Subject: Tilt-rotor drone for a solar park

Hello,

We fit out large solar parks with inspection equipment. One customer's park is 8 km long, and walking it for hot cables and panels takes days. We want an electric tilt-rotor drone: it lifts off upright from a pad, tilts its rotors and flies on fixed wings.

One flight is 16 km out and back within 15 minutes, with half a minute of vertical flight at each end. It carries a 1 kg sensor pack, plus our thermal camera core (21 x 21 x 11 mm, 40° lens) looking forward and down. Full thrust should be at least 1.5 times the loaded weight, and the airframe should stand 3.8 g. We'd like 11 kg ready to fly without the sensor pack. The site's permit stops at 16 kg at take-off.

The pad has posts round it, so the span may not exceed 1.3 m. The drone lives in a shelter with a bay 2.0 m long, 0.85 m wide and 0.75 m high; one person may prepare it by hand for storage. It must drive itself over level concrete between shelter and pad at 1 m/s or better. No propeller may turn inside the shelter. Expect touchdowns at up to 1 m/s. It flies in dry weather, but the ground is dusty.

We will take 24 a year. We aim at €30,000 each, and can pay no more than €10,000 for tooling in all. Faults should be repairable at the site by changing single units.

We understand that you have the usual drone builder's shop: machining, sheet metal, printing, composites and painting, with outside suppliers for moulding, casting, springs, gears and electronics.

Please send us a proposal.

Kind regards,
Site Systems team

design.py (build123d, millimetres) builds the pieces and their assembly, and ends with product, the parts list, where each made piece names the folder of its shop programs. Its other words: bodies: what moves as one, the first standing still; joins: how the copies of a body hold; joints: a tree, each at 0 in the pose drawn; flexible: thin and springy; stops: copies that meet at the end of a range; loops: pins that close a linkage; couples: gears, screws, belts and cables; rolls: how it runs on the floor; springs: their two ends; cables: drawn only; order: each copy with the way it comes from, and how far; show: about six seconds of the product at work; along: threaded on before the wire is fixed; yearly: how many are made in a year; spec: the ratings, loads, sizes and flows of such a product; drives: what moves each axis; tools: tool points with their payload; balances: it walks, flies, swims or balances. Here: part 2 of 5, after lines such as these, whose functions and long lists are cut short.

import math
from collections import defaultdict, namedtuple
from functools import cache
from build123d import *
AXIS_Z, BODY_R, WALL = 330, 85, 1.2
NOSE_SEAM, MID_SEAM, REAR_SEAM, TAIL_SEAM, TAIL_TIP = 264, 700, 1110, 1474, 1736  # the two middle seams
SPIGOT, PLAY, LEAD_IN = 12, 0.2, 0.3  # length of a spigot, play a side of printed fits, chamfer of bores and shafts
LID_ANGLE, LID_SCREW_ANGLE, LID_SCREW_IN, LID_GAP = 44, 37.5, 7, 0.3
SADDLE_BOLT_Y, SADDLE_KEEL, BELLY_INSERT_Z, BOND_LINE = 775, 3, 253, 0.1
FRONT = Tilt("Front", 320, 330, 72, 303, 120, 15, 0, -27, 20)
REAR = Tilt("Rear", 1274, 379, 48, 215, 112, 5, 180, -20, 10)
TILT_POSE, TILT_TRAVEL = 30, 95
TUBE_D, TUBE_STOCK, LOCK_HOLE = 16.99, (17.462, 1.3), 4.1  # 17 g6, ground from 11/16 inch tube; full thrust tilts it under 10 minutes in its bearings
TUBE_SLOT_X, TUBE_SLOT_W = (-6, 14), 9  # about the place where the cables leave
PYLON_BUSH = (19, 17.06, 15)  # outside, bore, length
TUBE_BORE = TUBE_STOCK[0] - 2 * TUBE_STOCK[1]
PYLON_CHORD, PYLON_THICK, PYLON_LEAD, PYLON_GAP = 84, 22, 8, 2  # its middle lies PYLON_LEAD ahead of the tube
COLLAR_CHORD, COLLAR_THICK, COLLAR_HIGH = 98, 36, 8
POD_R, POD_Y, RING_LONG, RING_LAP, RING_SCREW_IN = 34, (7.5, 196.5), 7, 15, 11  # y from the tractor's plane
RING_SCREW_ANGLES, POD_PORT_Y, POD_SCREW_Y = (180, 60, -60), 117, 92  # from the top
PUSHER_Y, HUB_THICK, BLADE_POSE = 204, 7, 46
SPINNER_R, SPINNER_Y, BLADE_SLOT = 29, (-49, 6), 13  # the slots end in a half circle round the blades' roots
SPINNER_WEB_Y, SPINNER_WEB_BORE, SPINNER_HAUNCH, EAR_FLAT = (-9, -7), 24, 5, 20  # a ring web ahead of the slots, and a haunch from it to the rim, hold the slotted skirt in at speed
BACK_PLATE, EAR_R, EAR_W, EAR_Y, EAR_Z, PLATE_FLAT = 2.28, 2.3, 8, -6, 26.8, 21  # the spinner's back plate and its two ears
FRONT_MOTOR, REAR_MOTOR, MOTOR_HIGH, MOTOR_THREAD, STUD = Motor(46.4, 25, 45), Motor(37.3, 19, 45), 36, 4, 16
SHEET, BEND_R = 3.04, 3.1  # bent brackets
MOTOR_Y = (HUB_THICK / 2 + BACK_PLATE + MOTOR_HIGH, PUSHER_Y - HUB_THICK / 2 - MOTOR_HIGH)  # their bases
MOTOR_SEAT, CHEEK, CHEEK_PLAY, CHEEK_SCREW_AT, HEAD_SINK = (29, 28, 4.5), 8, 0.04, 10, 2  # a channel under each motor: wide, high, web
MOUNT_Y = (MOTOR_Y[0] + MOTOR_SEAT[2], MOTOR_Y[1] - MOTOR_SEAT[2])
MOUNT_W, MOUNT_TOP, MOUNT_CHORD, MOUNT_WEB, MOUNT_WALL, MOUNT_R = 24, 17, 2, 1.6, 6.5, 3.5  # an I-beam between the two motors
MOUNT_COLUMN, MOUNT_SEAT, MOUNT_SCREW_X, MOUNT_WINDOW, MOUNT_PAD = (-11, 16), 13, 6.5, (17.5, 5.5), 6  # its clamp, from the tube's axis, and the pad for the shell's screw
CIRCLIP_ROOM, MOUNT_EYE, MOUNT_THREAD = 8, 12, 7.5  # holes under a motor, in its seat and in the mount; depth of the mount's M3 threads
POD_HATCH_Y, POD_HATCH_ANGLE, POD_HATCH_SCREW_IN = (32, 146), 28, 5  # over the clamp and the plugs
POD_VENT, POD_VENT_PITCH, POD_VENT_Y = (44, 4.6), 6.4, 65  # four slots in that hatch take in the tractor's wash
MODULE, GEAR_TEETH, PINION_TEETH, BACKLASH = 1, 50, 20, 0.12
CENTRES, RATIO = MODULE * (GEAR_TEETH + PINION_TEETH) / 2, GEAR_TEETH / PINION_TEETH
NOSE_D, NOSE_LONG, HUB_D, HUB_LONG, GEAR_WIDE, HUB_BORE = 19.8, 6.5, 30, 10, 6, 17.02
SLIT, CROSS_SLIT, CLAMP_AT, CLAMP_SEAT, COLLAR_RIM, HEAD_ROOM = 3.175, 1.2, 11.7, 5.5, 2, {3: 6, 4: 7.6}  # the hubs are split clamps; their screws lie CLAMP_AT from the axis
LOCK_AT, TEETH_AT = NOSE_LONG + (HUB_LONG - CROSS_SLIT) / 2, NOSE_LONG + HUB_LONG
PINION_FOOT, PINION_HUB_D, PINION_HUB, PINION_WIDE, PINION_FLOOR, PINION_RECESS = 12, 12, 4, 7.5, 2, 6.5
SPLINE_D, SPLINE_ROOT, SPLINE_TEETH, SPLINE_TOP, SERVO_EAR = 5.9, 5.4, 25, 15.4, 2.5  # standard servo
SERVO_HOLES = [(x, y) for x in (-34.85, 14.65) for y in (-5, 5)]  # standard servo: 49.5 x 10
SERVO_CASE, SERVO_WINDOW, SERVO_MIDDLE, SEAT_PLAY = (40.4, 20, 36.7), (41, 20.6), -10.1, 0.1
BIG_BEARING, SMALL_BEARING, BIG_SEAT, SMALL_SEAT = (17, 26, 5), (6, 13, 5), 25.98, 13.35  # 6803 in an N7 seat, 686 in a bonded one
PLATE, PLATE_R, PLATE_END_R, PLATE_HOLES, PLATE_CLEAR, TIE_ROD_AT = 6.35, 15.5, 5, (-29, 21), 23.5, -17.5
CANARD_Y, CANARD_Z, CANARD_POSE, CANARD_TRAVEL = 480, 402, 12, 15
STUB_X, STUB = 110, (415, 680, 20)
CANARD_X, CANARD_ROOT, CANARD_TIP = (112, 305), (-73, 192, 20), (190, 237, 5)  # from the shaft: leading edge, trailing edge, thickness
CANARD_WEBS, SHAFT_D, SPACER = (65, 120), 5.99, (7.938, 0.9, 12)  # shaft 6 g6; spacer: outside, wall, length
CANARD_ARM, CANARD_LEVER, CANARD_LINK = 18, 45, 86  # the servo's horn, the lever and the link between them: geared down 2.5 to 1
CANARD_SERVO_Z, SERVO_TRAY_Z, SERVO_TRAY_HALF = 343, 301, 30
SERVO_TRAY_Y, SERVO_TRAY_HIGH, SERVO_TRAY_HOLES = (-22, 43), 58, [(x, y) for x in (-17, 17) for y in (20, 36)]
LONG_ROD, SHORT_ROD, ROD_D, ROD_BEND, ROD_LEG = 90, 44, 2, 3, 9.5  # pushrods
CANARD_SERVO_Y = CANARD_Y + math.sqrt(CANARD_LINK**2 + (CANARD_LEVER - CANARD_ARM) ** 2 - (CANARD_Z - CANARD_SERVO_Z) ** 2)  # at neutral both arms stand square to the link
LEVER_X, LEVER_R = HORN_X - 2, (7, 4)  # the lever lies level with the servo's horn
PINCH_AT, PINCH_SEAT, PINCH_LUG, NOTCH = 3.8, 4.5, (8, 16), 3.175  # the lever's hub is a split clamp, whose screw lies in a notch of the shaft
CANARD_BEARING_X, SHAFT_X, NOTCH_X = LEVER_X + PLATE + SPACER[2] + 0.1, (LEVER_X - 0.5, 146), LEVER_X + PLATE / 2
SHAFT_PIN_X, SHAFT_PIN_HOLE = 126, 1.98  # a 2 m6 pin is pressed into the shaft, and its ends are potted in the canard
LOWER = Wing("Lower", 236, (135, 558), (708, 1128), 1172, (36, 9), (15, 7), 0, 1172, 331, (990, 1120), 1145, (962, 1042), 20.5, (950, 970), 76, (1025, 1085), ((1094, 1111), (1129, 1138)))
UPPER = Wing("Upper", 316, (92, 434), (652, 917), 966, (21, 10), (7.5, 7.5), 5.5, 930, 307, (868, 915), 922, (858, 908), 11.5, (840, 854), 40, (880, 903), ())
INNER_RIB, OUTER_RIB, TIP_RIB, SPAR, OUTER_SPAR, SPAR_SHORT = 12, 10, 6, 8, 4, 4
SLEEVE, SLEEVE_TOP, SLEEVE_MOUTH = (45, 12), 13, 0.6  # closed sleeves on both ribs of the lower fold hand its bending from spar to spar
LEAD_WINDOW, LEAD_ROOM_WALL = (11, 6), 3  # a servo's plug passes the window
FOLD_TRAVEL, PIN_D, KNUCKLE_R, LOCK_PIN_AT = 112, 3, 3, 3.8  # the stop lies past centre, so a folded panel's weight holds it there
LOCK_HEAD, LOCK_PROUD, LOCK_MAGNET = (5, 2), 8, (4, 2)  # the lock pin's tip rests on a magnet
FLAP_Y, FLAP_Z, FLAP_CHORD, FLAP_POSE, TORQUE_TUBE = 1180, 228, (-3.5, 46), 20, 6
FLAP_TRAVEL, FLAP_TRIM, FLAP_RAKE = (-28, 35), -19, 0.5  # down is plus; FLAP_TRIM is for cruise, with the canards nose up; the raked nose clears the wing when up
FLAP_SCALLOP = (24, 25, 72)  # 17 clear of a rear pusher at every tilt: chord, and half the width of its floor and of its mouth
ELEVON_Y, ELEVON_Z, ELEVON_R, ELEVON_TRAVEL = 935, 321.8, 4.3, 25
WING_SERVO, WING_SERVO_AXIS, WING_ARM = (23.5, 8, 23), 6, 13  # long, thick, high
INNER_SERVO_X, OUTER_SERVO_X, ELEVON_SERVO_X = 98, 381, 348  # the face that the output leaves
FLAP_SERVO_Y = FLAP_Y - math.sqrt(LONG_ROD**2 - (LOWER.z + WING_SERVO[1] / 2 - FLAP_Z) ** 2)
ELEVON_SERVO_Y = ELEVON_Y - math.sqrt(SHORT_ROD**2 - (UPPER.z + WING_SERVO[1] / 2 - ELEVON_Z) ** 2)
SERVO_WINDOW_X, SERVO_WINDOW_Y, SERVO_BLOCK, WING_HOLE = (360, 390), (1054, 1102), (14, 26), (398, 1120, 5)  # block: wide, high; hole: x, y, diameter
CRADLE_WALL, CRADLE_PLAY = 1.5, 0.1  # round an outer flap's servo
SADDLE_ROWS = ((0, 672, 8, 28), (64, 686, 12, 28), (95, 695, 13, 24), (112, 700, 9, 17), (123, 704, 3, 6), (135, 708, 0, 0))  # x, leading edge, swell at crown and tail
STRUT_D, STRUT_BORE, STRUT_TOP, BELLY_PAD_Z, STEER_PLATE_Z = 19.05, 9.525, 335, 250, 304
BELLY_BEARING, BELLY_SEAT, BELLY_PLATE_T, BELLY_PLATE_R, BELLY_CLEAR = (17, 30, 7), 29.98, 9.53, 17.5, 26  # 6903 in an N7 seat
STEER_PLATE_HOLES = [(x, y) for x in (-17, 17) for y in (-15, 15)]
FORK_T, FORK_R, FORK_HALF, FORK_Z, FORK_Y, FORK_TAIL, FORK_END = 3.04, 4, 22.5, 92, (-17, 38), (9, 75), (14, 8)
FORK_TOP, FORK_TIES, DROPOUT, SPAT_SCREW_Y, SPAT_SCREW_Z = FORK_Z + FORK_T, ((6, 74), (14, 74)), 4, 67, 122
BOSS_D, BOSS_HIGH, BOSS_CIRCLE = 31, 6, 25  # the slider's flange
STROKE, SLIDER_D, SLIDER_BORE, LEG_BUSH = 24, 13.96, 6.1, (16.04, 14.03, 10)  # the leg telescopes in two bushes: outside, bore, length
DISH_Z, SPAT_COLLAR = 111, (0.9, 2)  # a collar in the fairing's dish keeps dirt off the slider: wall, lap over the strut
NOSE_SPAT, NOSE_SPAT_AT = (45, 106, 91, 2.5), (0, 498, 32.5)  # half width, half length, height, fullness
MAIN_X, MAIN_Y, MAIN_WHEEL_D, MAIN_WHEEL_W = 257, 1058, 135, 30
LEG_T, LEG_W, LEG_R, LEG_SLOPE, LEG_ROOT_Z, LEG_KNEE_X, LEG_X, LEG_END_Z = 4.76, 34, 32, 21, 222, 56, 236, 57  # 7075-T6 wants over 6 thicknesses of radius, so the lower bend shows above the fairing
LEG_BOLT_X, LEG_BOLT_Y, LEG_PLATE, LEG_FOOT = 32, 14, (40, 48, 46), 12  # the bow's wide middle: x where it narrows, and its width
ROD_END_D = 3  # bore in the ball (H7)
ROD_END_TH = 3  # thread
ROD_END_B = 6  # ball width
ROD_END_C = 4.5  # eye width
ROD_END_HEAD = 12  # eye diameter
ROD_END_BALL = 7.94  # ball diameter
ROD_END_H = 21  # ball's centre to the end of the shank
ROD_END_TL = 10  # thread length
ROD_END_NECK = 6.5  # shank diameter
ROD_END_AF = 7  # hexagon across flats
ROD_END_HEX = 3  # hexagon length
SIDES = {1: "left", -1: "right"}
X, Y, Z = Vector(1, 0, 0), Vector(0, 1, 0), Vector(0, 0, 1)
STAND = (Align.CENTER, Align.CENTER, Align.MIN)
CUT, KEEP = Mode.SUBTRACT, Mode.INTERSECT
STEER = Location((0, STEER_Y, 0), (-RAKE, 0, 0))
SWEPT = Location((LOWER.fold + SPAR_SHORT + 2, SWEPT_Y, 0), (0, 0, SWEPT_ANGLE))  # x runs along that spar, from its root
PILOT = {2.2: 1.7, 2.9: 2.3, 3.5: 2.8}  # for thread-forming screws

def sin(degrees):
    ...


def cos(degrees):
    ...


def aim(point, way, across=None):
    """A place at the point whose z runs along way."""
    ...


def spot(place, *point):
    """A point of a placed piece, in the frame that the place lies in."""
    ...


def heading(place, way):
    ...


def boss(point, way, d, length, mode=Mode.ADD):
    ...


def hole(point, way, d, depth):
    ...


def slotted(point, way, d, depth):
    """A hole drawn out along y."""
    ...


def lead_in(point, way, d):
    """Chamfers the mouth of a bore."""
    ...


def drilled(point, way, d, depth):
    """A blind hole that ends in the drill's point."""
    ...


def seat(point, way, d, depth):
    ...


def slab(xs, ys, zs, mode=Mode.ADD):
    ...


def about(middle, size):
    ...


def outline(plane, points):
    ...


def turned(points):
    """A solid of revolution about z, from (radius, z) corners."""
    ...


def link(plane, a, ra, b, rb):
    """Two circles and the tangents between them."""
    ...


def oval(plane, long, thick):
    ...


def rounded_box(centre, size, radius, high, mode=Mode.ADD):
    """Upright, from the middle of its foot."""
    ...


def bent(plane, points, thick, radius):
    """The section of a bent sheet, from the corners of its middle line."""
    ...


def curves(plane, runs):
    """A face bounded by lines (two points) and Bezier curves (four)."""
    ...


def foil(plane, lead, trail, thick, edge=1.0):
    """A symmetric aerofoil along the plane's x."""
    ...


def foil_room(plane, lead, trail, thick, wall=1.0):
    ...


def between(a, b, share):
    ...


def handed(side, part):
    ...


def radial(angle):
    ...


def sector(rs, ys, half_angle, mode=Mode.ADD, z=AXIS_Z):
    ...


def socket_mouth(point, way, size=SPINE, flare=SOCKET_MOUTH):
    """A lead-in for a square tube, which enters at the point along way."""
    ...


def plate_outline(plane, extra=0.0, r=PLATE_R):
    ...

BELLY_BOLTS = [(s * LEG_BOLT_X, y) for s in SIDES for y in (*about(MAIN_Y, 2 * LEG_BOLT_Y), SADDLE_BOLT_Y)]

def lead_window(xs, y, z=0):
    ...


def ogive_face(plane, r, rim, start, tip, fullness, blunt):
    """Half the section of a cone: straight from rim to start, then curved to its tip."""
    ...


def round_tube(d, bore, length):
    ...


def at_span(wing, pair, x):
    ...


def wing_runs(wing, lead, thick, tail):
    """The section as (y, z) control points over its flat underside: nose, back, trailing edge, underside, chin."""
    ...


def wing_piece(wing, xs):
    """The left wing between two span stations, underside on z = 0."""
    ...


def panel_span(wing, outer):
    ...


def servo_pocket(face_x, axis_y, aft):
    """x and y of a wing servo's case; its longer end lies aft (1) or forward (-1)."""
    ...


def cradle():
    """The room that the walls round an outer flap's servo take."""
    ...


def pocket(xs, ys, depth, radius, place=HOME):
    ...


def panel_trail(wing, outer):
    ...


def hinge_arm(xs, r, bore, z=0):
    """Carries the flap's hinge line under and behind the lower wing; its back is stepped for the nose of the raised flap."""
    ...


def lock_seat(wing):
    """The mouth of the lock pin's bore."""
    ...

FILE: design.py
@cache
def fold_rib(wing, outer):
    way, wide = (1, OUTER_RIB) if outer else (-1, INNER_RIB)
    far, z = wing.fold + way * wide, wing.hinge_z
    step = (wing.hinge[1] - wing.hinge[0]) / 5
    spread = 10 * math.tan(math.radians(FOLD_TRAVEL / 2))
    tongue = (wing.fold - LOCK_PIN_AT - 3.4, wing.fold + 1), wing.tongue, (0, 2 * LOCK_PIN_AT - 0.4)
    with BuildPart() as rib:
        add(wing_piece(wing, sorted((wing.fold, far))))
        extrude(outline(Plane.XZ, [(wing.fold, z), (wing.fold + spread, z + 10), (wing.fold - spread, z + 10)]), wing.trail + 1, dir=Y, mode=CUT)
        for k in range(5):
            start = wing.hinge[0] + k * step
            if k % 2 == outer:
                boss((wing.fold, start + PLAY / 2, z), Y, 2 * KNUCKLE_R, step - PLAY)
            else:
                hole((wing.fold, start - PLAY / 2, z), Y, 2 * KNUCKLE_R + 0.6, step + PLAY)
        hole((wing.fold, wing.hinge[1], z), -Y, PIN_D + (0.25 if outer else 0.1), 200)
        head = lock_seat(wing)
        if outer:
            slab(*tongue)
            boss((wing.fold + LOCK_PIN_AT, at_span(wing, wing.lead, wing.fold) + 10, LOCK_PIN_AT), -Y, LOCK_HEAD[0], LOCK_PROUD + 2)  # stud beside the lock pin's head
            slab((wing.fold + SPAR_SHORT, far), about(wing.outer_spar, OUTER_SPAR + PLAY), (-1, OUTER_SPAR), CUT)
        else:
            slab((tongue[0][0] - 1.5, wing.fold), (wing.tongue[0] - PLAY, wing.tongue[1] + PLAY), (-1, tongue[2][1] + PLAY), CUT)
            hole(head, -Y, LOCK_HEAD[0] + 0.6, 12)
            slab(about(head.X, LOCK_MAGNET[0] + 0.3), (head.Y + wing.lock - PLAY, head.Y + wing.lock + LOCK_MAGNET[1]), (-1, head.Z + LOCK_MAGNET[0] / 2 + 0.1), CUT)
            for y in wing.spars:
                if wing is LOWER:
                    slab((far - SLEEVE[0], wing.fold - 1), about(y, SLEEVE[1]), ((SPAR - SLEEVE[1]) / 2, SLEEVE_TOP))
                    socket_mouth((far - SLEEVE[0], y, (SPAR - PLAY) / 2), X, SPAR, SLEEVE_MOUTH)
                slab((far - SLEEVE[0], wing.fold - SPAR_SHORT), about(y, SPAR + PLAY), (-PLAY, SPAR), CUT)
        hole(head, Y, PIN_D + PLAY, wing.lock)
        for ys in wing.pockets:
            slab((far, wing.fold + way * SPAR_SHORT), ys, (2, z - 7), CUT)
        # The servo's lead lies in a Z in a room of both ribs, and straightens as the wing folds
        room = (wing.cables[0] - LEAD_WINDOW[0] / 2, wing.cables[1] + LEAD_WINDOW[0] / 2)
        slab((wing.fold, far - way * LEAD_ROOM_WALL), room, (WALL, max(z - 6, WALL + LEAD_WINDOW[1])), CUT)
        lead_window((wing.fold, far), wing.cables[outer])
        if wing is LOWER and outer:
            hinge_arm((wing.fold + 3, far), 4, PIN_D + 0.1)
            with Locations(SWEPT * Location((0, 0, SPAR / 2))):
                Box(SLEEVE[0], SLEEVE[1], SLEEVE[1], align=(Align.MIN, Align.CENTER, Align.CENTER))
                Box(SLEEVE[0], SPAR + PLAY, SPAR + PLAY, align=(Align.MIN, Align.CENTER, Align.CENTER), mode=CUT)
        elif wing is LOWER:
            hinge_arm((far, wing.fold - 3), 5.5, TORQUE_TUBE + PLAY)
        elif outer:
            hole((wing.fold, ELEVON_Y, ELEVON_Z - wing.z), X, 2.1, wide)
    return rib.part


def make_lower_inner_rib(side=1):
    return handed(side, fold_rib(LOWER, False))


def make_lower_outer_rib(side=1):
    return handed(side, fold_rib(LOWER, True))


def make_upper_inner_rib(side=1):
    return handed(side, fold_rib(UPPER, False))


def make_upper_outer_rib(side=1):
    return handed(side, fold_rib(UPPER, True))


def tip_rib(wing):
    xs = (wing.x[1] - TIP_RIB, wing.x[1])
    with BuildPart() as rib:
        add(wing_piece(wing, xs))
        slab((xs[0], xs[1] - 2), about(wing.outer_spar, OUTER_SPAR + PLAY), (-1, OUTER_SPAR), CUT)
        if wing is LOWER:
            hinge_arm(xs, 4, PIN_D + 0.1)
        else:
            hole((xs[0], ELEVON_Y, ELEVON_Z - wing.z), X, 2.1, TIP_RIB)
    return rib.part


def make_lower_tip_rib(side=1):
    return handed(side, tip_rib(LOWER))


def make_upper_tip_rib(side=1):
    return handed(side, tip_rib(UPPER))


def make_root_rib(side=1):
    """Fills the upper wing's root to the round body."""
    with BuildPart() as rib:
        add(wing_piece(UPPER, (BODY_R - 4, UPPER.x[0])))
        hole((0, 0, AXIS_Z - UPPER.z), Y, 2 * BODY_R, TAIL_TIP)
        for y in UPPER.spars:
            slab((0, UPPER.x[0]), about(y, SPAR + PLAY), (-1, SPAR), CUT)
        for ys in ((690, 760), (766, 850)):
            slab((BODY_R + 1.5, UPPER.x[0]), ys, (3, 14), CUT)
        lead_window((0, UPPER.x[0]), UPPER.cables[0])
    return handed(side, rib.part)


def saddle_body(wall):
    """The middle of the lower wing, swelling into the belly, or the room inside it."""
    rows = [(-r[0], *r[1:]) for r in SADDLE_ROWS[:0:-1]] + list(SADDLE_ROWS)
    faces = []
    for x, lead, crown, tail in rows:
        runs = wing_runs(LOWER._replace(trail=LOWER.trail - 2 * wall), lead + 5 * wall, LOWER.thick[0] + crown - 2.3 * wall, LOWER.tail[0] + tail - 2.3 * wall)
        faces.append(curves(Plane((x * (1 - wall / 80), 0, wall), Y, X), runs))
    with BuildPart() as solid:
        loft(faces)
    return solid.part


def make_saddle():
    half, axis = LOWER.x[0], AXIS_Z - LOWER.z
    case = servo_pocket(INNER_SERVO_X, FLAP_SERVO_Y, -1)
    with BuildPart() as room:
        add(saddle_body(WALL))
        for y in LOWER.spars:
            slab((-half, half), about(y, SPAR + 3.5), (-1, SPAR + 2), CUT)
        for y in (SADDLE_BOLT_Y, 880):
            slab((-half, half), about(y, 1.4), (-1, 70), CUT)
        slab(about(0, 2 * LEG_BOLT_X), about(MAIN_Y, 4), (-1, 70), CUT)
        for s in SIDES:
            slab(about(s * LEG_BOLT_X, SADDLE_KEEL), (SADDLE_BOLT_Y, LOWER.spars[1]), (-1, 70), CUT)  # hands the spars' lift to the bolts
            slab(about(s * LEG_BOLT_X, LEG_FOOT), about(MAIN_Y, LEG_PLATE[2]), (-1, 70), CUT)
            hole((s * LEG_BOLT_X, SADDLE_BOLT_Y, -1), Z, 13, 70)
            slab((s * (half - 10), s * half), (LOWER.trail - 32, LOWER.trail), (-1, 5), CUT)
        slab((case[0][0] - 2, INNER_SERVO_X + 9), (case[1][0] - 2, FLAP_SERVO_Y + 12), (-1, WING_SERVO[1] + 1.5), CUT)
    with BuildPart() as saddle:
        add(saddle_body(0))
        add(room.part, mode=CUT)
        slab(about(0, 2 * LEG_BOLT_X), about(MAIN_Y, 4), (LEG_ROOT_Z - LOWER.z + 3, 0.6))
        for s in SIDES:
            slab(about(s * LEG_BOLT_X, LEG_FOOT), about(MAIN_Y, LEG_PLATE[2]), (LEG_ROOT_Z - LOWER.z, 0.6))  # the bow flexes on two narrow feet
            hinge_arm(sorted((s * (half - 8.5), s * (half - 0.5))), 5.5, TORQUE_TUBE + PLAY)
            lead_window((s * (half - 5), s * half), LOWER.cables[0])
        hole((0, 0, axis), Y, 2 * (BODY_R + BOND_LINE), TAIL_TIP)
        for y in LOWER.spars:
            slab((-half - 1, half + 1), about(y, SPAR + PLAY), (-1, SPAR), CUT)
        for x, y in BELLY_BOLTS:
            cut = slotted if y == SADDLE_BOLT_Y else hole
            cut((x, y, -20), Z, 5.5, 50)
        pocket(*case, WING_SERVO[1], 1.6)
        pocket((INNER_SERVO_X - 2, INNER_SERVO_X + 7), about(FLAP_SERVO_Y, 19), WING_SERVO[1], 1.6)
        lead_window((case[0][0] - 4, case[0][0] + 1), LOWER.cables[1])
    return saddle.part


def flap_chord(x):
    """Cut back where a rear pusher sweeps over the raised flap."""
    short, floor, mouth = FLAP_SCALLOP
    return short + (FLAP_CHORD[1] - short) * min(max((abs(x - REAR.pod_x) - floor) / (mouth - floor), 0), 1)


def flap_section(x, wall=0.0):
    """At neutral, about the hinge line."""
    share = flap_chord(x) / FLAP_CHORD[1]
    floor, thick = LOWER.z - FLAP_Z + wall, at_span(LOWER, LOWER.tail, x) - 1 - 2.1 * wall
    front, back = FLAP_CHORD[0] + 1.9 * wall, (FLAP_CHORD[1] - 10 * wall) * share
    brow = front + FLAP_RAKE * thick
    top = [(brow + 7 * share, floor + thick), (brow + 15 * share, floor + thick), (back - 14 * share, floor + 0.4 * thick + 0.5), (back, floor + 0.9 - 0.4 * wall)]
    nose = [(front + 0.2 * FLAP_RAKE * thick, floor + 0.2 * thick), (front + 0.7 * FLAP_RAKE * thick, floor + 0.7 * thick), (brow + 1, floor + thick), top[0]]
    chin = [(front + 3, floor), (front + 1, floor), (front + 0.05 * FLAP_RAKE * thick, floor + 0.05 * thick), nose[0]]
    return curves(Plane.YZ.offset(x), [nose, top, [top[-1], (back, floor)], [(back, floor), chin[0]], chin])


def flap(xs, lugs, r, bore):
    with BuildPart() as surface:
        loft([flap_section(x) for x in xs], ruled=True)
        loft([flap_section(x, 0.9) for x in (xs[0] - 1, *xs[1:-1], xs[-1] - 1.5)], ruled=True, mode=CUT)
        for x0, x1 in lugs:
            extrude(outline(Plane.YZ.offset(x0), [(1 - r, 1), (r - 1, -1), (22, LOWER.z - FLAP_Z + 0.5), (-1, LOWER.z - FLAP_Z + 0.5)]), x1 - x0, dir=X)
            boss((x0, 0, 0), X, 2 * r, x1 - x0)
            hole((x0, 0, 0), X, bore, x1 - x0)
    return surface.part


def make_inner_flap(side=1):
    start, rib = LOWER.x[0] + 1, LOWER.fold - INNER_RIB
    kinks = sorted(REAR.pod_x + s * half for half in FLAP_SCALLOP[1:] for s in SIDES)
    return handed(side, flap((start, *kinks, LOWER.fold - 1), ((start + 0.2, start + 12), (rib - 12, rib - 0.4)), 5, TORQUE_TUBE + 0.1))


def horn(x, reach, root_r, bore=0):
    """A control horn 2 thick, from the hinge line to its pushrod's hole at reach (y, z)."""
    extrude(link(Plane.YZ.offset(x), (0, 0), root_r, reach, 3), 2)
    hole((x, *reach), X, ROD_D + PLAY, 2)
    if bore:
        hole((x, 0, 0), X, bore, 2)


def make_outer_flap(side=1):
    rib, tip = panel_span(LOWER, True)
    reach = (WING_ARM * sin(FLAP_POSE), -WING_ARM * cos(FLAP_POSE))
    with BuildPart() as surface:
        add(flap((LOWER.fold + 1, LOWER.x[1]), ((rib + 0.4, rib + 8), (tip - 8, tip - 0.4)), 3.6, PIN_D + 0.25))
        extrude(outline(Plane.YZ.offset(OUTER_SERVO_X + 2), [(-1, LOWER.z - FLAP_Z + 0.5), (-3, 0), (reach[0] + 2, reach[1] + 2), (24, LOWER.z - FLAP_Z + 0.5)]), 2, dir=X)
        horn(OUTER_SERVO_X + 2, reach, 3.6)
    return handed(side, surface.part)


def make_flap_horn():
    with BuildPart() as lever:
        boss((-10, 0, 0), X, 11, 12)
        horn(0, (0, -WING_ARM), 5.5)
        hole((-10, 0, 0), X, TORQUE_TUBE + 0.1, 12)
    return lever.part


def make_elevon(side=1):
    """About its hinge line."""
    x0, x1 = panel_span(UPPER, True)
    tail, drop = UPPER.trail - ELEVON_Y, UPPER.z + UPPER.rise + 1 - ELEVON_Z
    with BuildPart() as surface:
        extrude(link(Plane.YZ.offset(x0 + 0.4), (0, 0), ELEVON_R, (tail - 0.8, drop), 0.8), x1 - x0 - 0.8)
        extrude(link(Plane.YZ.offset(x0), (7, 0), 2.5, (17, drop / 2), 1.3), x1 - x0, mode=CUT)
        extrude(outline(Plane.YZ.offset(ELEVON_SERVO_X + 2), [(-2.5, 3), (-2.5, WING_ARM), (2.6, WING_ARM + 1), (12, 2.4), (4, 3.2)]), 2, dir=X)
        boss((ELEVON_SERVO_X + 2, 0, WING_ARM), X, 6, 2)
        hole((ELEVON_SERVO_X + 2, 0, WING_ARM), X, ROD_D + PLAY, 2)
        hole((x0, 0, 0), X, 2.25, 11)
        hole((x1, 0, 0), -X, 2.25, 11)
    return handed(side, surface.part)


def make_linkage_hood(side=1):
    xs, y0, y1, top = (ELEVON_SERVO_X - 5.5, ELEVON_SERVO_X + 11), ELEVON_SERVO_Y - 19, panel_trail(UPPER, True) - 1, WING_ARM + 9
    with BuildPart() as hood:
        extrude(outline(Plane.YZ.offset(xs[0]), [(y0, 8), (y0 + 9, top), (y1, top + 1.5), (y1, 8)]), xs[1] - xs[0], dir=X)
        fillet([e for e in hood.edges() if e.center().Z > 10 and e.center().Y < y1 - 1], 2)
        extrude(outline(Plane.YZ.offset(xs[0] + 1), [(y0 + 0.7, 7), (y0 + 9.7, top - 1.2), (y1 + 1, top + 0.3), (y1 + 1, 7)]), xs[1] - xs[0] - 2, dir=X, mode=CUT)
        add(wing_piece(UPPER, panel_span(UPPER, True)), mode=CUT)
    return handed(side, hood.part)


def make_servo_frame(side=1):
    """Lines the lower wing's window and is bonded all round; its cradle holds the flap's servo by a roof, an end and both sides."""
    (x0, x1), (y0, y1), walls = SERVO_WINDOW_X, SERVO_WINDOW_Y, cradle()
    centre, size = ((x0 + x1) / 2, (y0 + y1) / 2, 0), (x1 - x0, y1 - y0)
    case_x, case_y = servo_pocket(OUTER_SERVO_X, FLAP_SERVO_Y, -1)
    with BuildPart() as frame:
        rounded_box(centre, size, 2.4, LOWER.thick[0])
        add(wing_piece(LOWER, panel_span(LOWER, True)), mode=KEEP)
        rounded_box(centre, [outside - 2 * WALL for outside in size], 2.4 - WALL, LOWER.thick[0], CUT)
        rounded_box((sum(walls.xs) / 2, sum(walls.ys) / 2, 0), [b - a for a, b in (walls.xs, walls.ys)], walls.radius, walls.depth)
        slab((x0 + WALL, case_x[1]), (case_y[0], y1 - WALL), (0, walls.depth))
        slab((case_x[0], case_x[1] + 1), about(sum(case_y) / 2, WING_SERVO[0] + CRADLE_PLAY), (0, WING_SERVO[1]), CUT)
        slab((walls.xs[0], case_x[0]), about(LOWER.cables[1], 4), (0, 6), CUT)  # for the servo's lead
    return handed(side, frame.part)


def make_servo_block():
    """Stands in that frame ahead of the cradle, and braces it; one shape serves both sides."""
    wide, high = SERVO_BLOCK
    long = cradle().ys[0] - SERVO_WINDOW_Y[0] - WALL
    with BuildPart() as block:
        rounded_box((0, long / 2, 0), (wide, long), 2.5, high)
        fillet(block.edges().group_by(Axis.Z)[-1], 1.5)
        rounded_box((0, long / 2, 0), (wide - 2 * WALL, long - 2 * WALL), 1.3, high - WALL, CUT)
    return block.part


def wire_pin(length):
    with BuildPart() as pin:
        boss((0, 0, 0), Z, PIN_D, length)
        chamfer(pin.edges().filter_by(GeomType.CIRCLE), LEAD_IN)
    return pin.part


def make_lower_hinge_pin():
    return wire_pin(LOWER.hinge[1] - LOWER.hinge[0])


def make_upper_hinge_pin():
    return wire_pin(UPPER.hinge[1] - UPPER.hinge[0])


def lock_pin(wing):
    """From the top of its head; the head stands off the wing for a fingernail."""
    (d, high), r, length = LOCK_HEAD, PIN_D / 2, wing.lock + LOCK_PROUD
    return turned([(0, 0), (d / 2, 0), (d / 2, high), (r, high), (r, length - LEAD_IN), (r - LEAD_IN, length), (0, length)])


def make_lower_lock_pin():
    return lock_pin(LOWER)


def make_upper_lock_pin():
    return lock_pin(UPPER)


def pushrod(length):
    """A wire staple along x; its legs point to z and its bar lies on the axis."""
    with BuildPart() as rod:
        with BuildLine(Plane.XZ) as path:
            FilletPolyline((0, ROD_LEG), (0, 0), (length, 0), (length, ROD_LEG), radius=ROD_BEND)
        with BuildSketch(Plane.XY.offset(ROD_LEG)):
            Circle(ROD_D / 2)
        sweep(path=path.line)
    return rod.part


def make_long_pushrod():
    return pushrod(LONG_ROD)


def make_short_pushrod():
    return pushrod(SHORT_ROD)


# ======================================================================== canards
def make_canard():
    """About its shaft; one shape serves both sides."""
    x0, x1 = CANARD_X
    with BuildPart() as room:
        loft([foil_room(Plane.YZ.offset(x), *between(CANARD_ROOT, CANARD_TIP, (x - x0) / (x1 - x0))) for x in (x0 + 1.5, x1 - 4)], ruled=True)
        slab((x0, SHAFT_X[1] + 3), (-6, 6), (-15, 15), CUT)
        for y in CANARD_WEBS:
            slab(CANARD_X, about(y, 1), (-15, 15), CUT)
    with BuildPart() as canard:
        loft([foil(Plane.YZ.offset(x0), *CANARD_ROOT), foil(Plane.YZ.offset(x1), *CANARD_TIP)], ruled=True)
        add(room.part, mode=CUT)
        boss((STUB_X, 0, 0), X, 8.2, x0 - STUB_X + 1)  # bears on the outer bearing's inner ring
        seat((STUB_X, 0, 0), X, SHAFT_D + PLAY, SHAFT_X[1] - STUB_X)
        hole((SHAFT_PIN_X, 0, -15), Z, 2 + PLAY, 30)
        for y, d in ((-30, 8), (35, 8), (92, 8), (135, 6)):  # let the powder out
            hole((x0, y, 0), X, d, 3)
    return canard.part


def make_canard_shaft():
    with BuildPart() as shaft:
        boss((SHAFT_X[0], 0, 0), X, SHAFT_D, SHAFT_X[1] - SHAFT_X[0])
        chamfer(shaft.edges().filter_by(GeomType.CIRCLE), LEAD_IN)
        hole((NOTCH_X, PINCH_AT, -5), Z, NOTCH, 10)
        hole((SHAFT_PIN_X, 0, -5), Z, SHAFT_PIN_HOLE, 10)
    return shaft.part


def corner(base, near, far, turn):
    """The apex of a triangle in the yz plane, from its base and its two other sides; turn says on which side of the base."""
    share = (base.length**2 + near**2 - far**2) / (2 * base.length * near)
    return base.normalized().rotate(Axis.X, turn * math.degrees(math.acos(share))) * near


def canard_reach():
    """The lever's pin from the shaft, at neutral: square to the link."""
    pin = corner(Vector(0, CANARD_SERVO_Y - CANARD_Y, CANARD_SERVO_Z - CANARD_Z), CANARD_LEVER, math.hypot(CANARD_LINK, CANARD_ARM), -1)
    return pin.Y, pin.Z


def lever_outline(plane):
    """Hub and arm, and a lug with a flat for the head of the clamp's screw."""
    with BuildSketch(plane) as shape:
        add(link(Plane.XY, (0, 0), LEVER_R[0], canard_reach(), LEVER_R[1]))
        with Locations((0, PINCH_SEAT)):
            Rectangle(*PINCH_LUG, align=(Align.MIN, Align.MAX))
        with Locations((PINCH_AT - HEAD_ROOM[3] / 2, PINCH_SEAT)):
            Rectangle(*PINCH_LUG, align=Align.MIN, mode=CUT)
    return shape.sketch


def make_canard_lever():
    """Flat, on the shaft's axis; one shape serves both sides. The clamp carries the torque; the screw in its notch clocks the shaft and keeps it in."""
    with BuildPart() as lever:
        extrude(lever_outline(Plane.YZ.offset(-PLATE / 2)), PLATE)
        for s in SIDES:
            seat((s * PLATE / 2, 0, 0), X * -s, SMALL_BEARING[0], PLATE)
        hole((-PLATE / 2, *canard_reach()), X, 3, PLATE)
        slab(about(0, PLATE), (0, PINCH_LUG[0]), about(0, CROSS_SLIT), CUT)
        hole((0, PINCH_AT, 0), Z, 3.4, PINCH_SEAT)
        hole((0, PINCH_AT, 0), -Z, 3, PINCH_LUG[1])
    return lever.part


def make_canard_spacer():
    """Keeps the shaft in, between the lever and the inner bearing's inner ring; filed at assembly to leave 0.1 of end play."""
    d, wall, length = SPACER
    return round_tube(d, d - 2 * wall, length)


def make_rod_end_body():
    with BuildPart() as body:
        with Locations(Location((0, 0, 0), (90, 0, 0))):
            Cylinder(ROD_END_HEAD / 2, ROD_END_C)
        fillet(body.edges().filter_by(GeomType.CIRCLE), ROD_END_C * 0.15)
        with Locations((0, 0, -ROD_END_H)):
            Cylinder(ROD_END_NECK / 2, ROD_END_H - ROD_END_BALL / 4 - ROD_END_HEAD / 4, align=(Align.CENTER, Align.CENTER, Align.MIN))
        with BuildSketch(Plane.XY.offset(-ROD_END_H)):
            RegularPolygon(ROD_END_AF / 2, 6, major_radius=False)
        extrude(amount=ROD_END_HEX)
        with Locations((0, 0, -ROD_END_H)):
            Cylinder(ROD_END_TH / 2, ROD_END_TL, align=(Align.CENTER, Align.CENTER, Align.MIN), mode=Mode.SUBTRACT)  # tapped
        with Locations(Location((0, ROD_END_C / 2, 0), (90, 0, 0)), Location((0, -ROD_END_C / 2, 0), (90, 0, 0))):
            Cylinder(ROD_END_BALL * 0.35 + ROD_END_HEAD * 0.15, ROD_END_C * 0.1, mode=Mode.SUBTRACT)  # the race lies a little below the eye's faces
        Sphere(ROD_END_BALL / 2 + 0.03, mode=Mode.SUBTRACT)
    return body.part


def make_rod_end_ball():
    with BuildPart() as ball:
        Sphere(ROD_END_BALL / 2)
        Box(ROD_END_BALL, ROD_END_B, ROD_END_BALL, mode=Mode.INTERSECT)
        with Locations(Location((0, 0, 0), (90, 0, 0))):
            Cylinder(ROD_END_D / 2, ROD_END_B, mode=Mode.SUBTRACT)
    return ball.part


def servo_cutout(place, depth, notch=False):
    """Window and four M3 holes for a standard servo whose ears lie on the place; the notch lets its lead through."""
    with BuildSketch(Plane(place)) as shape:
        with Locations((SERVO_MIDDLE, 0)):
            RectangleRounded(*SERVO_WINDOW, 1.6)
        if notch:
            with Locations((SERVO_MIDDLE + SERVO_WINDOW[0] / 2, 0)):
                Circle(2.5)
        with Locations(*SERVO_HOLES):
            Circle(1.5)
    extrude(shape.sketch, -depth, mode=CUT)


SERVO_TRAY_WINDOW = (10, 22, 36, 9)  # y, z, long, high


def make_canard_servo_tray():
    mid = SERVO_TRAY_HALF + SHEET / 2
    with BuildPart() as tray:
        extrude(bent(Plane.XZ.offset(-SERVO_TRAY_Y[0]), [(-mid, SERVO_TRAY_HIGH), (-mid, SHEET / 2), (mid, SHEET / 2), (mid, SERVO_TRAY_HIGH)], SHEET, BEND_R), SERVO_TRAY_Y[1] - SERVO_TRAY_Y[0], dir=Y)
        servo_cutout(aim((40, 0, CANARD_SERVO_Z - SERVO_TRAY_Z), X, -Y), 80)
        with BuildSketch(Plane.YZ):
            with Locations(SERVO_TRAY_WINDOW[:2]):
                SlotOverall(*SERVO_TRAY_WINDOW[2:])
        extrude(amount=40, both=True, mode=CUT)
        for x, y in SERVO_TRAY_HOLES:
            hole((x, y, 0), Z, 3.4, SHEET)
    return tray.part


# ======================================================================== geared drive
def teeth(count, z):
    """Involute teeth of 20 degrees, one of them centred on x."""
    pitch = MODULE * count / 2
    base, tip, root = pitch * cos(20), pitch + MODULE, pitch - 1.25 * MODULE
    involute = lambda r: math.sqrt(max((r / base) ** 2 - 1, 0)) - math.acos(min(base / r, 1))
    half = lambda r: (math.pi * MODULE / 2 - BACKLASH) / (2 * pitch) + involute(pitch) - involute(r)
    with BuildSketch(Plane.XY.offset(z)) as shape:
        with BuildLine():
            for k in range(count):
                at = lambda r, s, n=k: (r * math.cos(a := 2 * math.pi * n / count + s * half(r)), r * math.sin(a))
                start = max(base, root)
                for s in (-1, 1):
                    ThreePointArc(at(start, s), at((start + tip) / 2, s), at(tip, s))
                    if start > root:
                        Line(at(root, s), at(start, s))
                Line(at(tip, -1), at(tip, 1))
                Line(at(root, 1), at(root, -1, k + 1))
        make_face()
    return shape.sketch


def spline_corners(play=0.0):
    """Serrations of a servo's output, one tooth centred on x."""
    radii = (SPLINE_D / 2 + play, SPLINE_ROOT / 2 + play)
    return [(radii[k % 2] * cos(180 * k / SPLINE_TEETH), radii[k % 2] * sin(180 * k / SPLINE_TEETH)) for k in range(2 * SPLINE_TEETH)]

SPLINE_PLAY, SPLINE_PILOT = 0.03, 5.5


def spline_socket(z):
    seat((0, 0, z), Z, SPLINE_PILOT, SPLINE_TOP - PINION_FOOT)
    extrude(outline(Plane.XY.offset(z), spline_corners(SPLINE_PLAY)), SPLINE_TOP - PINION_FOOT, dir=Z, mode=CUT)


def hub(top):
    """Nose for a bearing's inner ring, and a hub of which a cross slit frees one half as a clamp."""
    add(turned([(HUB_BORE / 2, 0), (NOSE_D / 2, 0), (NOSE_D / 2, NOSE_LONG), (HUB_D / 2, NOSE_LONG), (HUB_D / 2, TEETH_AT), (HUB_BORE / 2, TEETH_AT)]))
    seat((0, 0, 0), Z, HUB_BORE, top)
    lead_in((0, 0, top), -Z, HUB_BORE)
    slab((0, HUB_D), about(0, 2 * HUB_D), (TEETH_AT - CROSS_SLIT, TEETH_AT), CUT)
    slab((0, HUB_D), about(0, SLIT), (0, TEETH_AT), CUT)
    hole((CLAMP_AT, -CLAMP_SEAT, LOCK_AT), -Y, HEAD_ROOM[3], HUB_D)
    hole((CLAMP_AT, 0, LOCK_AT), -Y, 3.4, HUB_D)
    hole((CLAMP_AT, 0, LOCK_AT), Y, 3, HUB_D)


def make_gear():
    """The clamp carries the torque; the lock screw only clocks the gear and backs the clamp up."""
    with BuildPart() as gear:
        extrude(teeth(GEAR_TEETH, TEETH_AT), GEAR_WIDE, dir=Z)
        hub(TEETH_AT + GEAR_WIDE)
        hole((0, 0, LOCK_AT), -Y, 4, HUB_D)
    return gear.part


def make_shaft_collar():
    """Clamped where it meets its bearing, so it takes up the scatter of the printed body; its rim carries the encoder's ring."""
    with BuildPart() as collar:
        boss((0, 0, TEETH_AT), Z, HUB_D, COLLAR_RIM)
        hub(TEETH_AT + COLLAR_RIM)
    return collar.part


def make_pinion():
    socket = SPLINE_TOP - PINION_FOOT
    with BuildPart() as pinion:
        extrude(teeth(PINION_TEETH, PINION_HUB), PINION_WIDE, dir=Z)
        boss((0, 0, 0), Z, PINION_HUB_D, PINION_HUB)
        spline_socket(0)
        hole((0, 0, 0), Z, 3.2, PINION_HUB + PINION_WIDE)
        hole((0, 0, socket + PINION_FLOOR), Z, PINION_RECESS, PINION_WIDE)
    return pinion.part


def make_bearing_plate():
    with BuildPart() as plate:
        extrude(plate_outline(Plane.XY), PLATE)
        seat((0, 0, 0), Z, BIG_SEAT, BIG_BEARING[2])  # bearing 6803
        hole((0, 0, 0), Z, PLATE_CLEAR, PLATE)
        for x in PLATE_HOLES:
            hole((x, 0, 0), Z, 3.2, PLATE)
        hole((TIE_ROD_AT, 0, 0), Z, 3, PLATE)
    return plate.part


def make_belly_plate():
    """Its seat opens downward, so that a landing pushes the bearing against metal."""
    with BuildPart() as plate:
        extrude(plate_outline(Plane.XY, r=BELLY_PLATE_R), BELLY_PLATE_T)
        seat((0, 0, BELLY_PLATE_T), -Z, BELLY_SEAT, BELLY_BEARING[2])  # bearing 6903
        hole((0, 0, 0), Z, BELLY_CLEAR, BELLY_PLATE_T)
        for x in PLATE_HOLES:
            hole((x, 0, 0), Z, 3.2, BELLY_PLATE_T)
    return plate.part


STEER_SERVO = aim((CENTRES, 0, PLATE), Z, Y)
STEER_PLATE_CORNERS, STEER_PLATE_R = [(-22, -20), (20, -20), (20, -41), (50, -41), (50, 21), (-22, 21)], 4


def make_steering_plate():
    with BuildPart() as plate:
        with BuildSketch() as shape:
            Polygon(*STEER_PLATE_CORNERS, align=None)
            fillet(shape.vertices(), STEER_PLATE_R)
        extrude(amount=PLATE)
        seat((0, 0, PLATE), -Z, BIG_SEAT, BIG_BEARING[2])  # bearing 6803
        hole((0, 0, 0), Z, PLATE_CLEAR, PLATE)
        servo_cutout(STEER_SERVO, PLATE, notch=True)
        for x, y in STEER_PLATE_HOLES:
            hole((x, y, 0), Z, 3.2, PLATE)
    return plate.part


def tube_holes(tilt):
    """Place along the tube and outward direction of each lock screw's hole."""
    return [(tilt.floor - LOCK_AT, heading(TUBE_TURN.inverse(), -Y)), *((s * tilt.pod_x, Z * cos(tilt.flip)) for s in SIDES)]


def tube_half(tilt):
    return tilt.pod_x + MOUNT_W / 2


TUBE_TURN = Location((0, 0, 0), (-TILT_POSE, 0, 0))
SLOT_WAY = heading(TUBE_TURN, -Z)  # square to the thrust, where bending doesn't strain the tube


def tilt_tube(tilt):
    with BuildPart() as tube:
        boss((-tube_half(tilt), 0, 0), X, TUBE_D, 2 * tube_half(tilt))
        chamfer(tube.edges().filter_by(GeomType.CIRCLE), LEAD_IN)
        hole((-tube_half(tilt), 0, 0), X, TUBE_BORE, 2 * tube_half(tilt))
        with BuildSketch():
            with Locations(*[(s * (tilt.slot + sum(TUBE_SLOT_X) / 2), 0) for s in SIDES]):
                SlotOverall(TUBE_SLOT_X[1] - TUBE_SLOT_X[0], TUBE_SLOT_W)
        extrude(amount=-TUBE_D, mode=CUT)
        for x, way in tube_holes(tilt):
            hole((x, 0, 0), way, LOCK_HOLE, TUBE_D)
    return tube.part


def make_front_tilt_tube():
    return tilt_tube(FRONT)


def make_rear_tilt_tube():
    return tilt_tube(REAR)


def pylon_length(tilt):
    return tilt.pod_x - POD_R - PYLON_GAP - tilt.floor - PLATE


NUT_RECESS = 5


def pylon(tilt):
    """On the tube's axis, z outward from the bearing plate; a plain bush, bonded on the tube as its mandrel, steadies its end."""
    length, middle = pylon_length(tilt), Plane((-PYLON_LEAD, 0, 0))
    with BuildPart() as room:
        extrude(oval(middle, PYLON_CHORD - 5, PYLON_THICK - 2.2), length - 2)
        hole((TIE_ROD_AT, 0, length), -Z, 12, NUT_RECESS + 3)
        slab(about(0, PYLON_BUSH[0] + 3), (-15, 15), (length - PYLON_BUSH[2] - WALL, length), CUT)
        slab(about(TIE_ROD_AT + 4.5, 1.2), (-15, 15), (0, length), CUT)  # web that takes the tie rod's squeeze
    with BuildPart() as fairing:
        extrude(oval(middle, PYLON_CHORD, PYLON_THICK), length)
        add(room.part, mode=CUT)
        seat((0, 0, length), -Z, PYLON_BUSH[0] + PLAY, PYLON_BUSH[2])
        hole((0, 0, length), -Z, TUBE_D + 1, PYLON_BUSH[2] + 2)
        hole((TIE_ROD_AT, 0, length), -Z, 9, NUT_RECESS)
        hole((TIE_ROD_AT, 0, length), -Z, 3.4, NUT_RECESS + 4)
    return fairing.part


def make_front_pylon():
    return pylon(FRONT)


def make_rear_pylon():
    return pylon(REAR)


def root_collar(tilt):
    """Origin on the body's axis at the pylon's middle."""
    plane = Plane((0, 0, tilt.z - AXIS_Z), Y, X)
    with BuildPart() as collar:
        extrude(oval(plane, COLLAR_CHORD, COLLAR_THICK), 2 * BODY_R)
        boss((0, -100, 0), Y, 2 * (BODY_R + COLLAR_HIGH), 200, KEEP) if tilt.z > AXIS_Z else slab((0, BODY_R + COLLAR_HIGH), (-100, 100), (-50, 50), KEEP)
        fillet([e for e in collar.edges() if e.center().X > 55 and e.geom_type != GeomType.LINE], 4)
        with Locations(aim((0, -100, 0), Y, -X)):
            Cylinder(BODY_R, 200, align=STAND, mode=CUT)
        extrude(oval(plane, PYLON_CHORD + 2 * PLAY, PYLON_THICK + 2 * PLAY), 2 * BODY_R, mode=CUT)
    return collar.part


def make_front_collar():
    return root_collar(FRONT)


def make_rear_collar():
    return root_collar(REAR)


# ======================================================================== pods: y aft from the tractor's plane, z to the pod's top
SHELL_Y = (POD_Y[0] + RING_LONG, POD_Y[1] - RING_LONG)
RING_PLACES = (aim((0, SHELL_Y[0], 0), Y, Z), aim((0, SHELL_Y[1], 0), -Y, -Z))


def ring_screws():
    """Places on the end ring, z outward."""
    return [aim((POD_R * cos(a), POD_R * sin(a), RING_SCREW_IN), (cos(a), sin(a), 0)) for a in RING_SCREW_ANGLES]


def pod_hatch_screws():
    return [Location((0, y, POD_R)) for y in (POD_HATCH_Y[0] + POD_HATCH_SCREW_IN, POD_HATCH_Y[1] - POD_HATCH_SCREW_IN)]


def pod_shell(tilt):
    inside, (front, back), edge = POD_R - WALL, POD_HATCH_Y, MOUNT_W / 2 + PLAY
    with BuildPart() as floor:
        for s in SIDES:  # rails with a lip, for the mount's underside
            slab((s * (edge - 2), s * (edge + WALL)), (50, 150), (-POD_R, tilt.keel))
            slab((s * edge, s * (edge + WALL)), (50, 100), (tilt.keel, tilt.keel + 3))
        boss((0, POD_SCREW_Y, tilt.keel), -Z, 6.6, POD_R)
        boss((0, 0, 0), Y, 2 * POD_R - WALL, POD_Y[1], KEEP)
    with BuildPart() as shell:
        with Locations(aim((0, SHELL_Y[0], 0), Y, radial(-40))):
            Cylinder(POD_R, SHELL_Y[1] - SHELL_Y[0], align=STAND)
            Cylinder(inside, SHELL_Y[1] - SHELL_Y[0], align=STAND, mode=CUT)
        add(floor.part)
        # Rebate for the hatch
        sector((inside - WALL, inside + 0.5), (front - 1.5, back + 1.5), POD_HATCH_ANGLE + 3, z=0)
        sector((inside - 3, POD_R + 1), (front + 9, back - 9), POD_HATCH_ANGLE - 4, CUT, 0)
        for screw in pod_hatch_screws():
            boss(spot(screw, 0, 0, -2), -Z, 6, 4)
            hole(screw.position, -Z, PILOT[2.2], 8)
        sector((inside, POD_R + 1), (front - LID_GAP, back + LID_GAP), POD_HATCH_ANGLE + 0.5, CUT, 0)
        hole((0, POD_SCREW_Y, 0), -Z, 3.4, POD_R + 1)
        hole((0, tilt.station, -tilt.offset), -X, TUBE_D + 0.6, POD_R + 1)
        for way in (X, -X) if tilt is FRONT else (X,):
            hole((0, POD_PORT_Y, 0), way, 5, POD_R + 1)
        for ring in RING_PLACES:
            for screw in ring_screws():
                hole(spot(ring * screw, 0, 0, 1), heading(ring * screw, -Z), 2.4, 4)
    return shell.part


def make_front_pod_shell(side=1):
    return handed(side, pod_shell(FRONT))


def make_rear_pod_shell(side=1):
    return handed(side, pod_shell(REAR))


def make_pod_hatch():
    with BuildPart() as hatch:
        sector((POD_R - WALL, POD_R), POD_HATCH_Y, POD_HATCH_ANGLE, z=0)
        with BuildSketch(Plane((0, POD_VENT_Y, 0))):
            with GridLocations(POD_VENT_PITCH, 0, 4, 1):
                SlotOverall(*POD_VENT, 90)
        extrude(amount=POD_R, mode=CUT)
        for screw in pod_hatch_screws():
            hole(spot(screw, 0, 0, 1), -Z, 2.4, 4)
    return hatch.part


def make_pod_end_ring():
    lap = POD_R - WALL - PLAY
    with BuildPart() as ring:
        with BuildSketch(Plane.XZ):
            with BuildLine():
                TangentArc((POD_R, 0), (SPINNER_R + 0.5, -RING_LONG), tangent=(0, -1))
                Polyline((SPINNER_R + 0.5, -RING_LONG), (SPINNER_R - 1.5, -RING_LONG), (lap - WALL, 0), (lap - WALL, RING_LAP), (lap - 0.4, RING_LAP), (lap, RING_LAP - 1), (lap, 0), (POD_R, 0))
            make_face()
        revolve(axis=Axis.Z)
        for screw in ring_screws():
            boss(spot(screw, 0, 0, -2), heading(screw, -Z), 6, 4.5)
            hole(screw.position, heading(screw, -Z), PILOT[2.2], 8)
    return ring.part


def motor_holes(motor):
    return [(motor.circle / 2 * cos(a), motor.circle / 2 * sin(a)) for a in range(motor.clock, 360, 90)]


def mount_bays(tilt):
    """Corners (y, z) of the pocket ahead of the clamp, of the one behind it, and of the window that frees its lower jaw."""
    low, high, pad = tilt.keel + MOUNT_CHORD, MOUNT_TOP - MOUNT_CHORD, tilt.keel + MOUNT_PAD
    first, last = MOUNT_Y[0] + MOUNT_WALL, MOUNT_Y[1] - MOUNT_WALL
    ahead, behind = (tilt.station + y for y in MOUNT_COLUMN)
    behind_to = lambda y, z: [(behind, low), (y, low), (y, z), (behind, z)]
    return ([(first, low), (POD_SCREW_Y - 12, low), (POD_SCREW_Y - 5, pad), (ahead, pad), (ahead, high), (first, high)],
            behind_to(last, high), behind_to(behind + MOUNT_WINDOW[0], MOUNT_WINDOW[1] - tilt.offset))


def mount_bay(corners, x):
    with BuildSketch(Plane.YZ.offset(x)) as shape:
        Polygon(*corners, align=None)
        fillet(shape.vertices(), MOUNT_R)
    return shape.sketch


def mount_screws(tilt):
    """Where the heads bear: the lock screw, then the clamp's two."""
    z = MOUNT_SEAT - tilt.offset
    return [Vector(0, tilt.station, z), *(Vector(s * MOUNT_SCREW_X, tilt.station + CLAMP_AT, z) for s in SIDES)]


def motor_places():
    """On the tractor's base and on the pusher's, z toward the propeller."""
    return [aim((0, y, 0), way, X) for y, way in zip(MOTOR_Y, (-Y, Y))]


def cheek_screws(across):
    """Places on a motor's seat, in two planes so far apart; z outward."""
    return [aim((s * across / 2, y, -MOTOR_SEAT[2] - MOUNT_WALL / 2), X * s) for s in SIDES for y in about(0, 2 * CHEEK_SCREW_AT)]


def motor_seat(motor):
    """The motor is screwed to it on the bench; the two slide onto the mount's end, and come off by four screws that face the open sides."""
    wide, high, web = MOTOR_SEAT
    with BuildPart() as channel:
        slab(about(0, wide), about(0, high), (-web - CHEEK, 0))
        slab(about(0, MOUNT_W + CHEEK_PLAY), about(0, high), (-web - CHEEK, -web), CUT)
        chamfer(channel.edges().filter_by(Axis.Y).group_by(Axis.Z)[0].sort_by(Axis.X)[1:3], LEAD_IN)
        hole((0, 0, 0), -Z, CIRCLIP_ROOM, web)
        for x, y in motor_holes(motor):
            hole((x, y, 0), -Z, 3.2, web)
            hole((x, y, -web), Z, HEAD_ROOM[3], HEAD_SINK)
        for place in cheek_screws(wide):
            hole(place.position, heading(place, -Z), 3.2, wide / 2)
    return channel.part


def make_front_motor_seat():
    return motor_seat(FRONT_MOTOR)


def make_rear_motor_seat():
    return motor_seat(REAR_MOTOR)


def seat_threads():
    return [base * place for base in motor_places() for place in cheek_screws(MOUNT_W)]


def motor_mount(tilt):
    """Stiff enough to ring far above the propellers' speed; it clamps the tube, and is the heat sink of motors and controllers."""
    *pockets, window = mount_bays(tilt)
    lock, *clamps = mount_screws(tilt)
    with BuildPart() as mount:
        slab(about(0, MOUNT_W), MOUNT_Y, (tilt.keel, MOUNT_TOP))
        for s in SIDES:
            for corners in pockets:
                extrude(mount_bay(corners, s * MOUNT_WEB / 2), MOUNT_W, dir=X * s, mode=CUT)
            seat((s * MOUNT_W / 2, tilt.station, -tilt.offset), X * -s, HUB_BORE, MOUNT_W)
        extrude(mount_bay(window, 0), MOUNT_WEB, both=True, mode=CUT)
        slab(about(0, MOUNT_W), (tilt.station, tilt.station + MOUNT_COLUMN[1] + 1), about(-tilt.offset, SLIT), CUT)
        hole(lock, Z, HEAD_ROOM[4], POD_R)
        hole(lock, -Z, 4, MOUNT_SEAT)
        for head in clamps:
            hole(head, Z, HEAD_ROOM[3], POD_R)
            hole(head, -Z, 3.4, MOUNT_SEAT)
            hole(head, -Z, 3, POD_R)
        hole((0, POD_SCREW_Y, tilt.keel), Z, 3, MOUNT_THREAD)
        for y, way in zip(MOUNT_Y, (Y, -Y)):
            drilled((0, y, 0), way, MOUNT_EYE, MOUNT_WALL + 0.5)
        for place in seat_threads():
            hole(place.position, heading(place, -Z), 2.5, MOUNT_W / 2)
            hole(place.position, heading(place, -Z), 3, MOUNT_THREAD)
    return mount.part


def make_front_motor_mount():
    return motor_mount(FRONT)


def make_rear_motor_mount():
    return motor_mount(REAR)


SPINNER_SCREW_Y, SPINNER_SCREW_Z, AIR_HOLES = -2, SPINNER_R - 0.4, [(16 * cos(a), 16 * sin(a)) for a in (-30, 30, 150, 210)]


def make_spinner():
    """The blades lie along x; a flat inside takes each ear of the back plate."""
    plane, fullness = Plane(aim((0, 0, 0), radial(45).cross(Y), radial(45))), (2.2, 0.68)
    (front, back), bore = SPINNER_WEB_Y, SPINNER_WEB_BORE / 2
    with BuildPart() as haunch:
        revolve(outline(plane, [(SPINNER_R - SPINNER_HAUNCH, back), (SPINNER_R, SPINNER_Y[1]), (SPINNER_R, back)]), Axis.Y)
        slab(about(0, EAR_FLAT), SPINNER_Y, about(0, 3 * SPINNER_R), CUT)
    with BuildPart() as room:
        revolve(ogive_face(plane, SPINNER_R - WALL, SPINNER_Y[1], SPINNER_Y[1] - 2, SPINNER_Y[0] + 2, fullness, 0.5), Axis.Y)
        for s in SIDES:
            slab(about(0, EAR_FLAT), SPINNER_Y, (s * (EAR_Z + 0.1), s * SPINNER_R), CUT)
        revolve(outline(plane, [(bore, front), (SPINNER_R, front), (SPINNER_R, back), (bore, back)]), Axis.Y, mode=CUT)
        add(haunch.part, mode=CUT)
    with BuildPart() as spinner:
        revolve(ogive_face(plane, SPINNER_R, SPINNER_Y[1], SPINNER_Y[1] - 2, SPINNER_Y[0], fullness, 0.5), Axis.Y)
        add(room.part, mode=CUT)
        with BuildSketch(Plane.YZ):
            SlotCenterPoint((SPINNER_Y[1], 0), (0, 0), BLADE_SLOT)
        extrude(amount=SPINNER_R + 1, both=True, mode=CUT)
        for s in SIDES:
            hole((0, SPINNER_SCREW_Y, 0), Z * s, 2.4, 40)
            hole((0, SPINNER_SCREW_Y, s * SPINNER_SCREW_Z), Z * s, 4.6, 2)
    return spinner.part


def make_spinner_plate():
    """Of metal, because the propeller's nut clamps through it."""
    y, z = (HUB_THICK + BACK_PLATE) / 2, EAR_Z - BACK_PLATE / 2
    with BuildPart() as plate:
        boss((0, HUB_THICK / 2, 0), Y, 2 * (SPINNER_R - WALL - PLAY), BACK_PLATE)
        slab((-SPINNER_R, SPINNER_R), (0, 2 * y), about(0, 2 * PLATE_FLAT), KEEP)
        extrude(bent(Plane.YZ, [(EAR_Y, -z), (y, -z), (y, z), (EAR_Y, z)], BACK_PLATE, EAR_R), EAR_W / 2, both=True)
        hole((0, SPINNER_SCREW_Y, -SPINNER_R), Z, PILOT[2.2], 2 * SPINNER_R)
        hole((0, 0, 0), Y, 5.1, 10)
        for u, v in AIR_HOLES:
            hole((u, 0, v), Y, 11, 10)
    return plate.part


def propeller(size, hand):
    """Two blades along x; it pulls toward -y."""
    d, pitch, chord = size
    with BuildPart() as blade:
        sections = []
        for r, wide, thick in ((5, 10, 5.5), (30, 11, 4), (0.27 * d, chord, 3), (0.38 * d, 0.8 * chord, 2.2), (d / 2, 0.4 * chord, 1.2)):
            twist = hand * min(math.degrees(math.atan(pitch / (2 * math.pi * r))), 30)
            sections.append(oval(Plane((r, 0, 0), (0, sin(twist), cos(twist)), X), wide, thick).face())
        loft(sections)
    with BuildPart() as prop:
        boss((0, -HUB_THICK / 2, 0), Y, 17, HUB_THICK)
        add([blade.part, blade.part.rotate(Axis.Y, 180)])
        hole((0, -HUB_THICK, 0), Y, 5, 2 * HUB_THICK)
    return prop.part


def motor_stator(motor):
    with BuildPart() as stator:
        add(turned([(2.5, 0), (0.43 * motor.d, 0), (0.43 * motor.d, 5), (7, 5), (7, 7), (motor.d / 2 - 3.5, 7), (motor.d / 2 - 3.5, MOTOR_HIGH - 7), (2.5, MOTOR_HIGH - 7)]))
        for x, y in motor_holes(motor):
            hole((x, y, 0), Z, 3, MOTOR_THREAD)
    return stator.part


def motor_bell(motor):
    r, top = motor.d / 2, MOTOR_HIGH
    with BuildPart() as bell:
        add(turned([(0, 1), (2.5, 1), (2.5, top - 6), (r - 3, top - 6), (r - 3, 6), (r, 6), (r, top - 5), (r - 3, top - 3), (7, top - 2), (7, top), (2.5, top), (2.5, top + STUD), (0, top + STUD)]))
        with Locations((0, 0, top)):
            with PolarLocations((r + 5) / 2, 5):
                Hole((r - 12) / 2, 7)
    return bell.part


# ======================================================================== landing gear
def spat_dome(size, layers=((0, Mode.ADD), (WALL, CUT))):
    """Half a full ellipsoid, open below; layers are depths under its skin."""
    half_w, half_l, high, fullness = size
    with BuildPart() as shell:
        for wall, mode in layers:
            sections = []
            for angle in (0, 9, 18, 27, 36, 45, 54, 63, 72, 80, 86):
                reach = (abs(cos(angle)) ** fullness + abs(sin(angle)) ** fullness) ** (-1 / fullness)
                share, z = reach * cos(angle), reach * sin(angle) * (high - wall) - 0.1 * wall
                ring = [Vector((half_w - wall) * share * sin(a), (half_l - 1.2 * wall) * share * cos(a), z) for a in range(0, 360, 30)]
                sections.append(Face(Wire([Edge.make_spline(ring, periodic=True, parameters=list(range(13)))])))
            loft(sections, mode=mode)
    return shell.part


def make_nose_spat():
    """On the strut's axis, from the floor."""
    level = STEER.inverse() * Location(NOSE_SPAT_AT)
    r, rim, z, flange_top = STRUT_D / 2 + PLAY, BOSS_D / 2 + PLAY, DISH_Z, FORK_TOP + BOSS_HIGH + PLAY
    with BuildPart() as dish:
        add(turned([(r, z), (rim + WALL, z), (rim + WALL, z + 20), (rim, z + 20), (rim, z + 7), (rim - 1.5, z + 3.5), (r + 2, z + 1.6), (r, z + WALL)]))
        add(spat_dome(NOSE_SPAT, [(WALL / 3, Mode.ADD)]).moved(level), mode=KEEP)
    with BuildPart() as spat:
        add(spat_dome(NOSE_SPAT).moved(level))
        boss((0, SPAT_SCREW_Y, FORK_TOP), Z, 10, SPAT_SCREW_Z - FORK_TOP + 6.5)
        hole((0, SPAT_SCREW_Y, FORK_TOP), Z, 3.4, 50)
        hole((0, SPAT_SCREW_Y, SPAT_SCREW_Z), Z, 6.4, 10)
        hole((0, 0, FORK_TOP), Z, 2 * rim, 50)
        add(dish.part)
        boss((0, 0, flange_top), Z, 2 * (r + SPAT_COLLAR[0]), STROKE + SPAT_COLLAR[1])
        hole((0, 0, flange_top), Z, 2 * r, 2 * STROKE)
        for s in SIDES:  # cheeks that straddle the fork's tail
            slab((s * (FORK_TAIL[0] + PLAY), s * (FORK_TAIL[0] + 2)), about(SPAT_SCREW_Y, 10), (FORK_Z - 1, FORK_TOP + 3))
        slab(about(0, 2 * FORK_TAIL[0] + 4), about(SPAT_SCREW_Y, 10), (FORK_TOP, FORK_TOP + 3))
        hole((0, SPAT_SCREW_Y, FORK_TOP), Z, 3.4, 5)
    return spat.part


LEG_OUT, SPAT_FLOOR, SPAT_SLOT_Z = LEG_X + LEG_T / 2, 8, (60, 100)  # the face that carries the axle; the fairing under its screw; where the leg enters
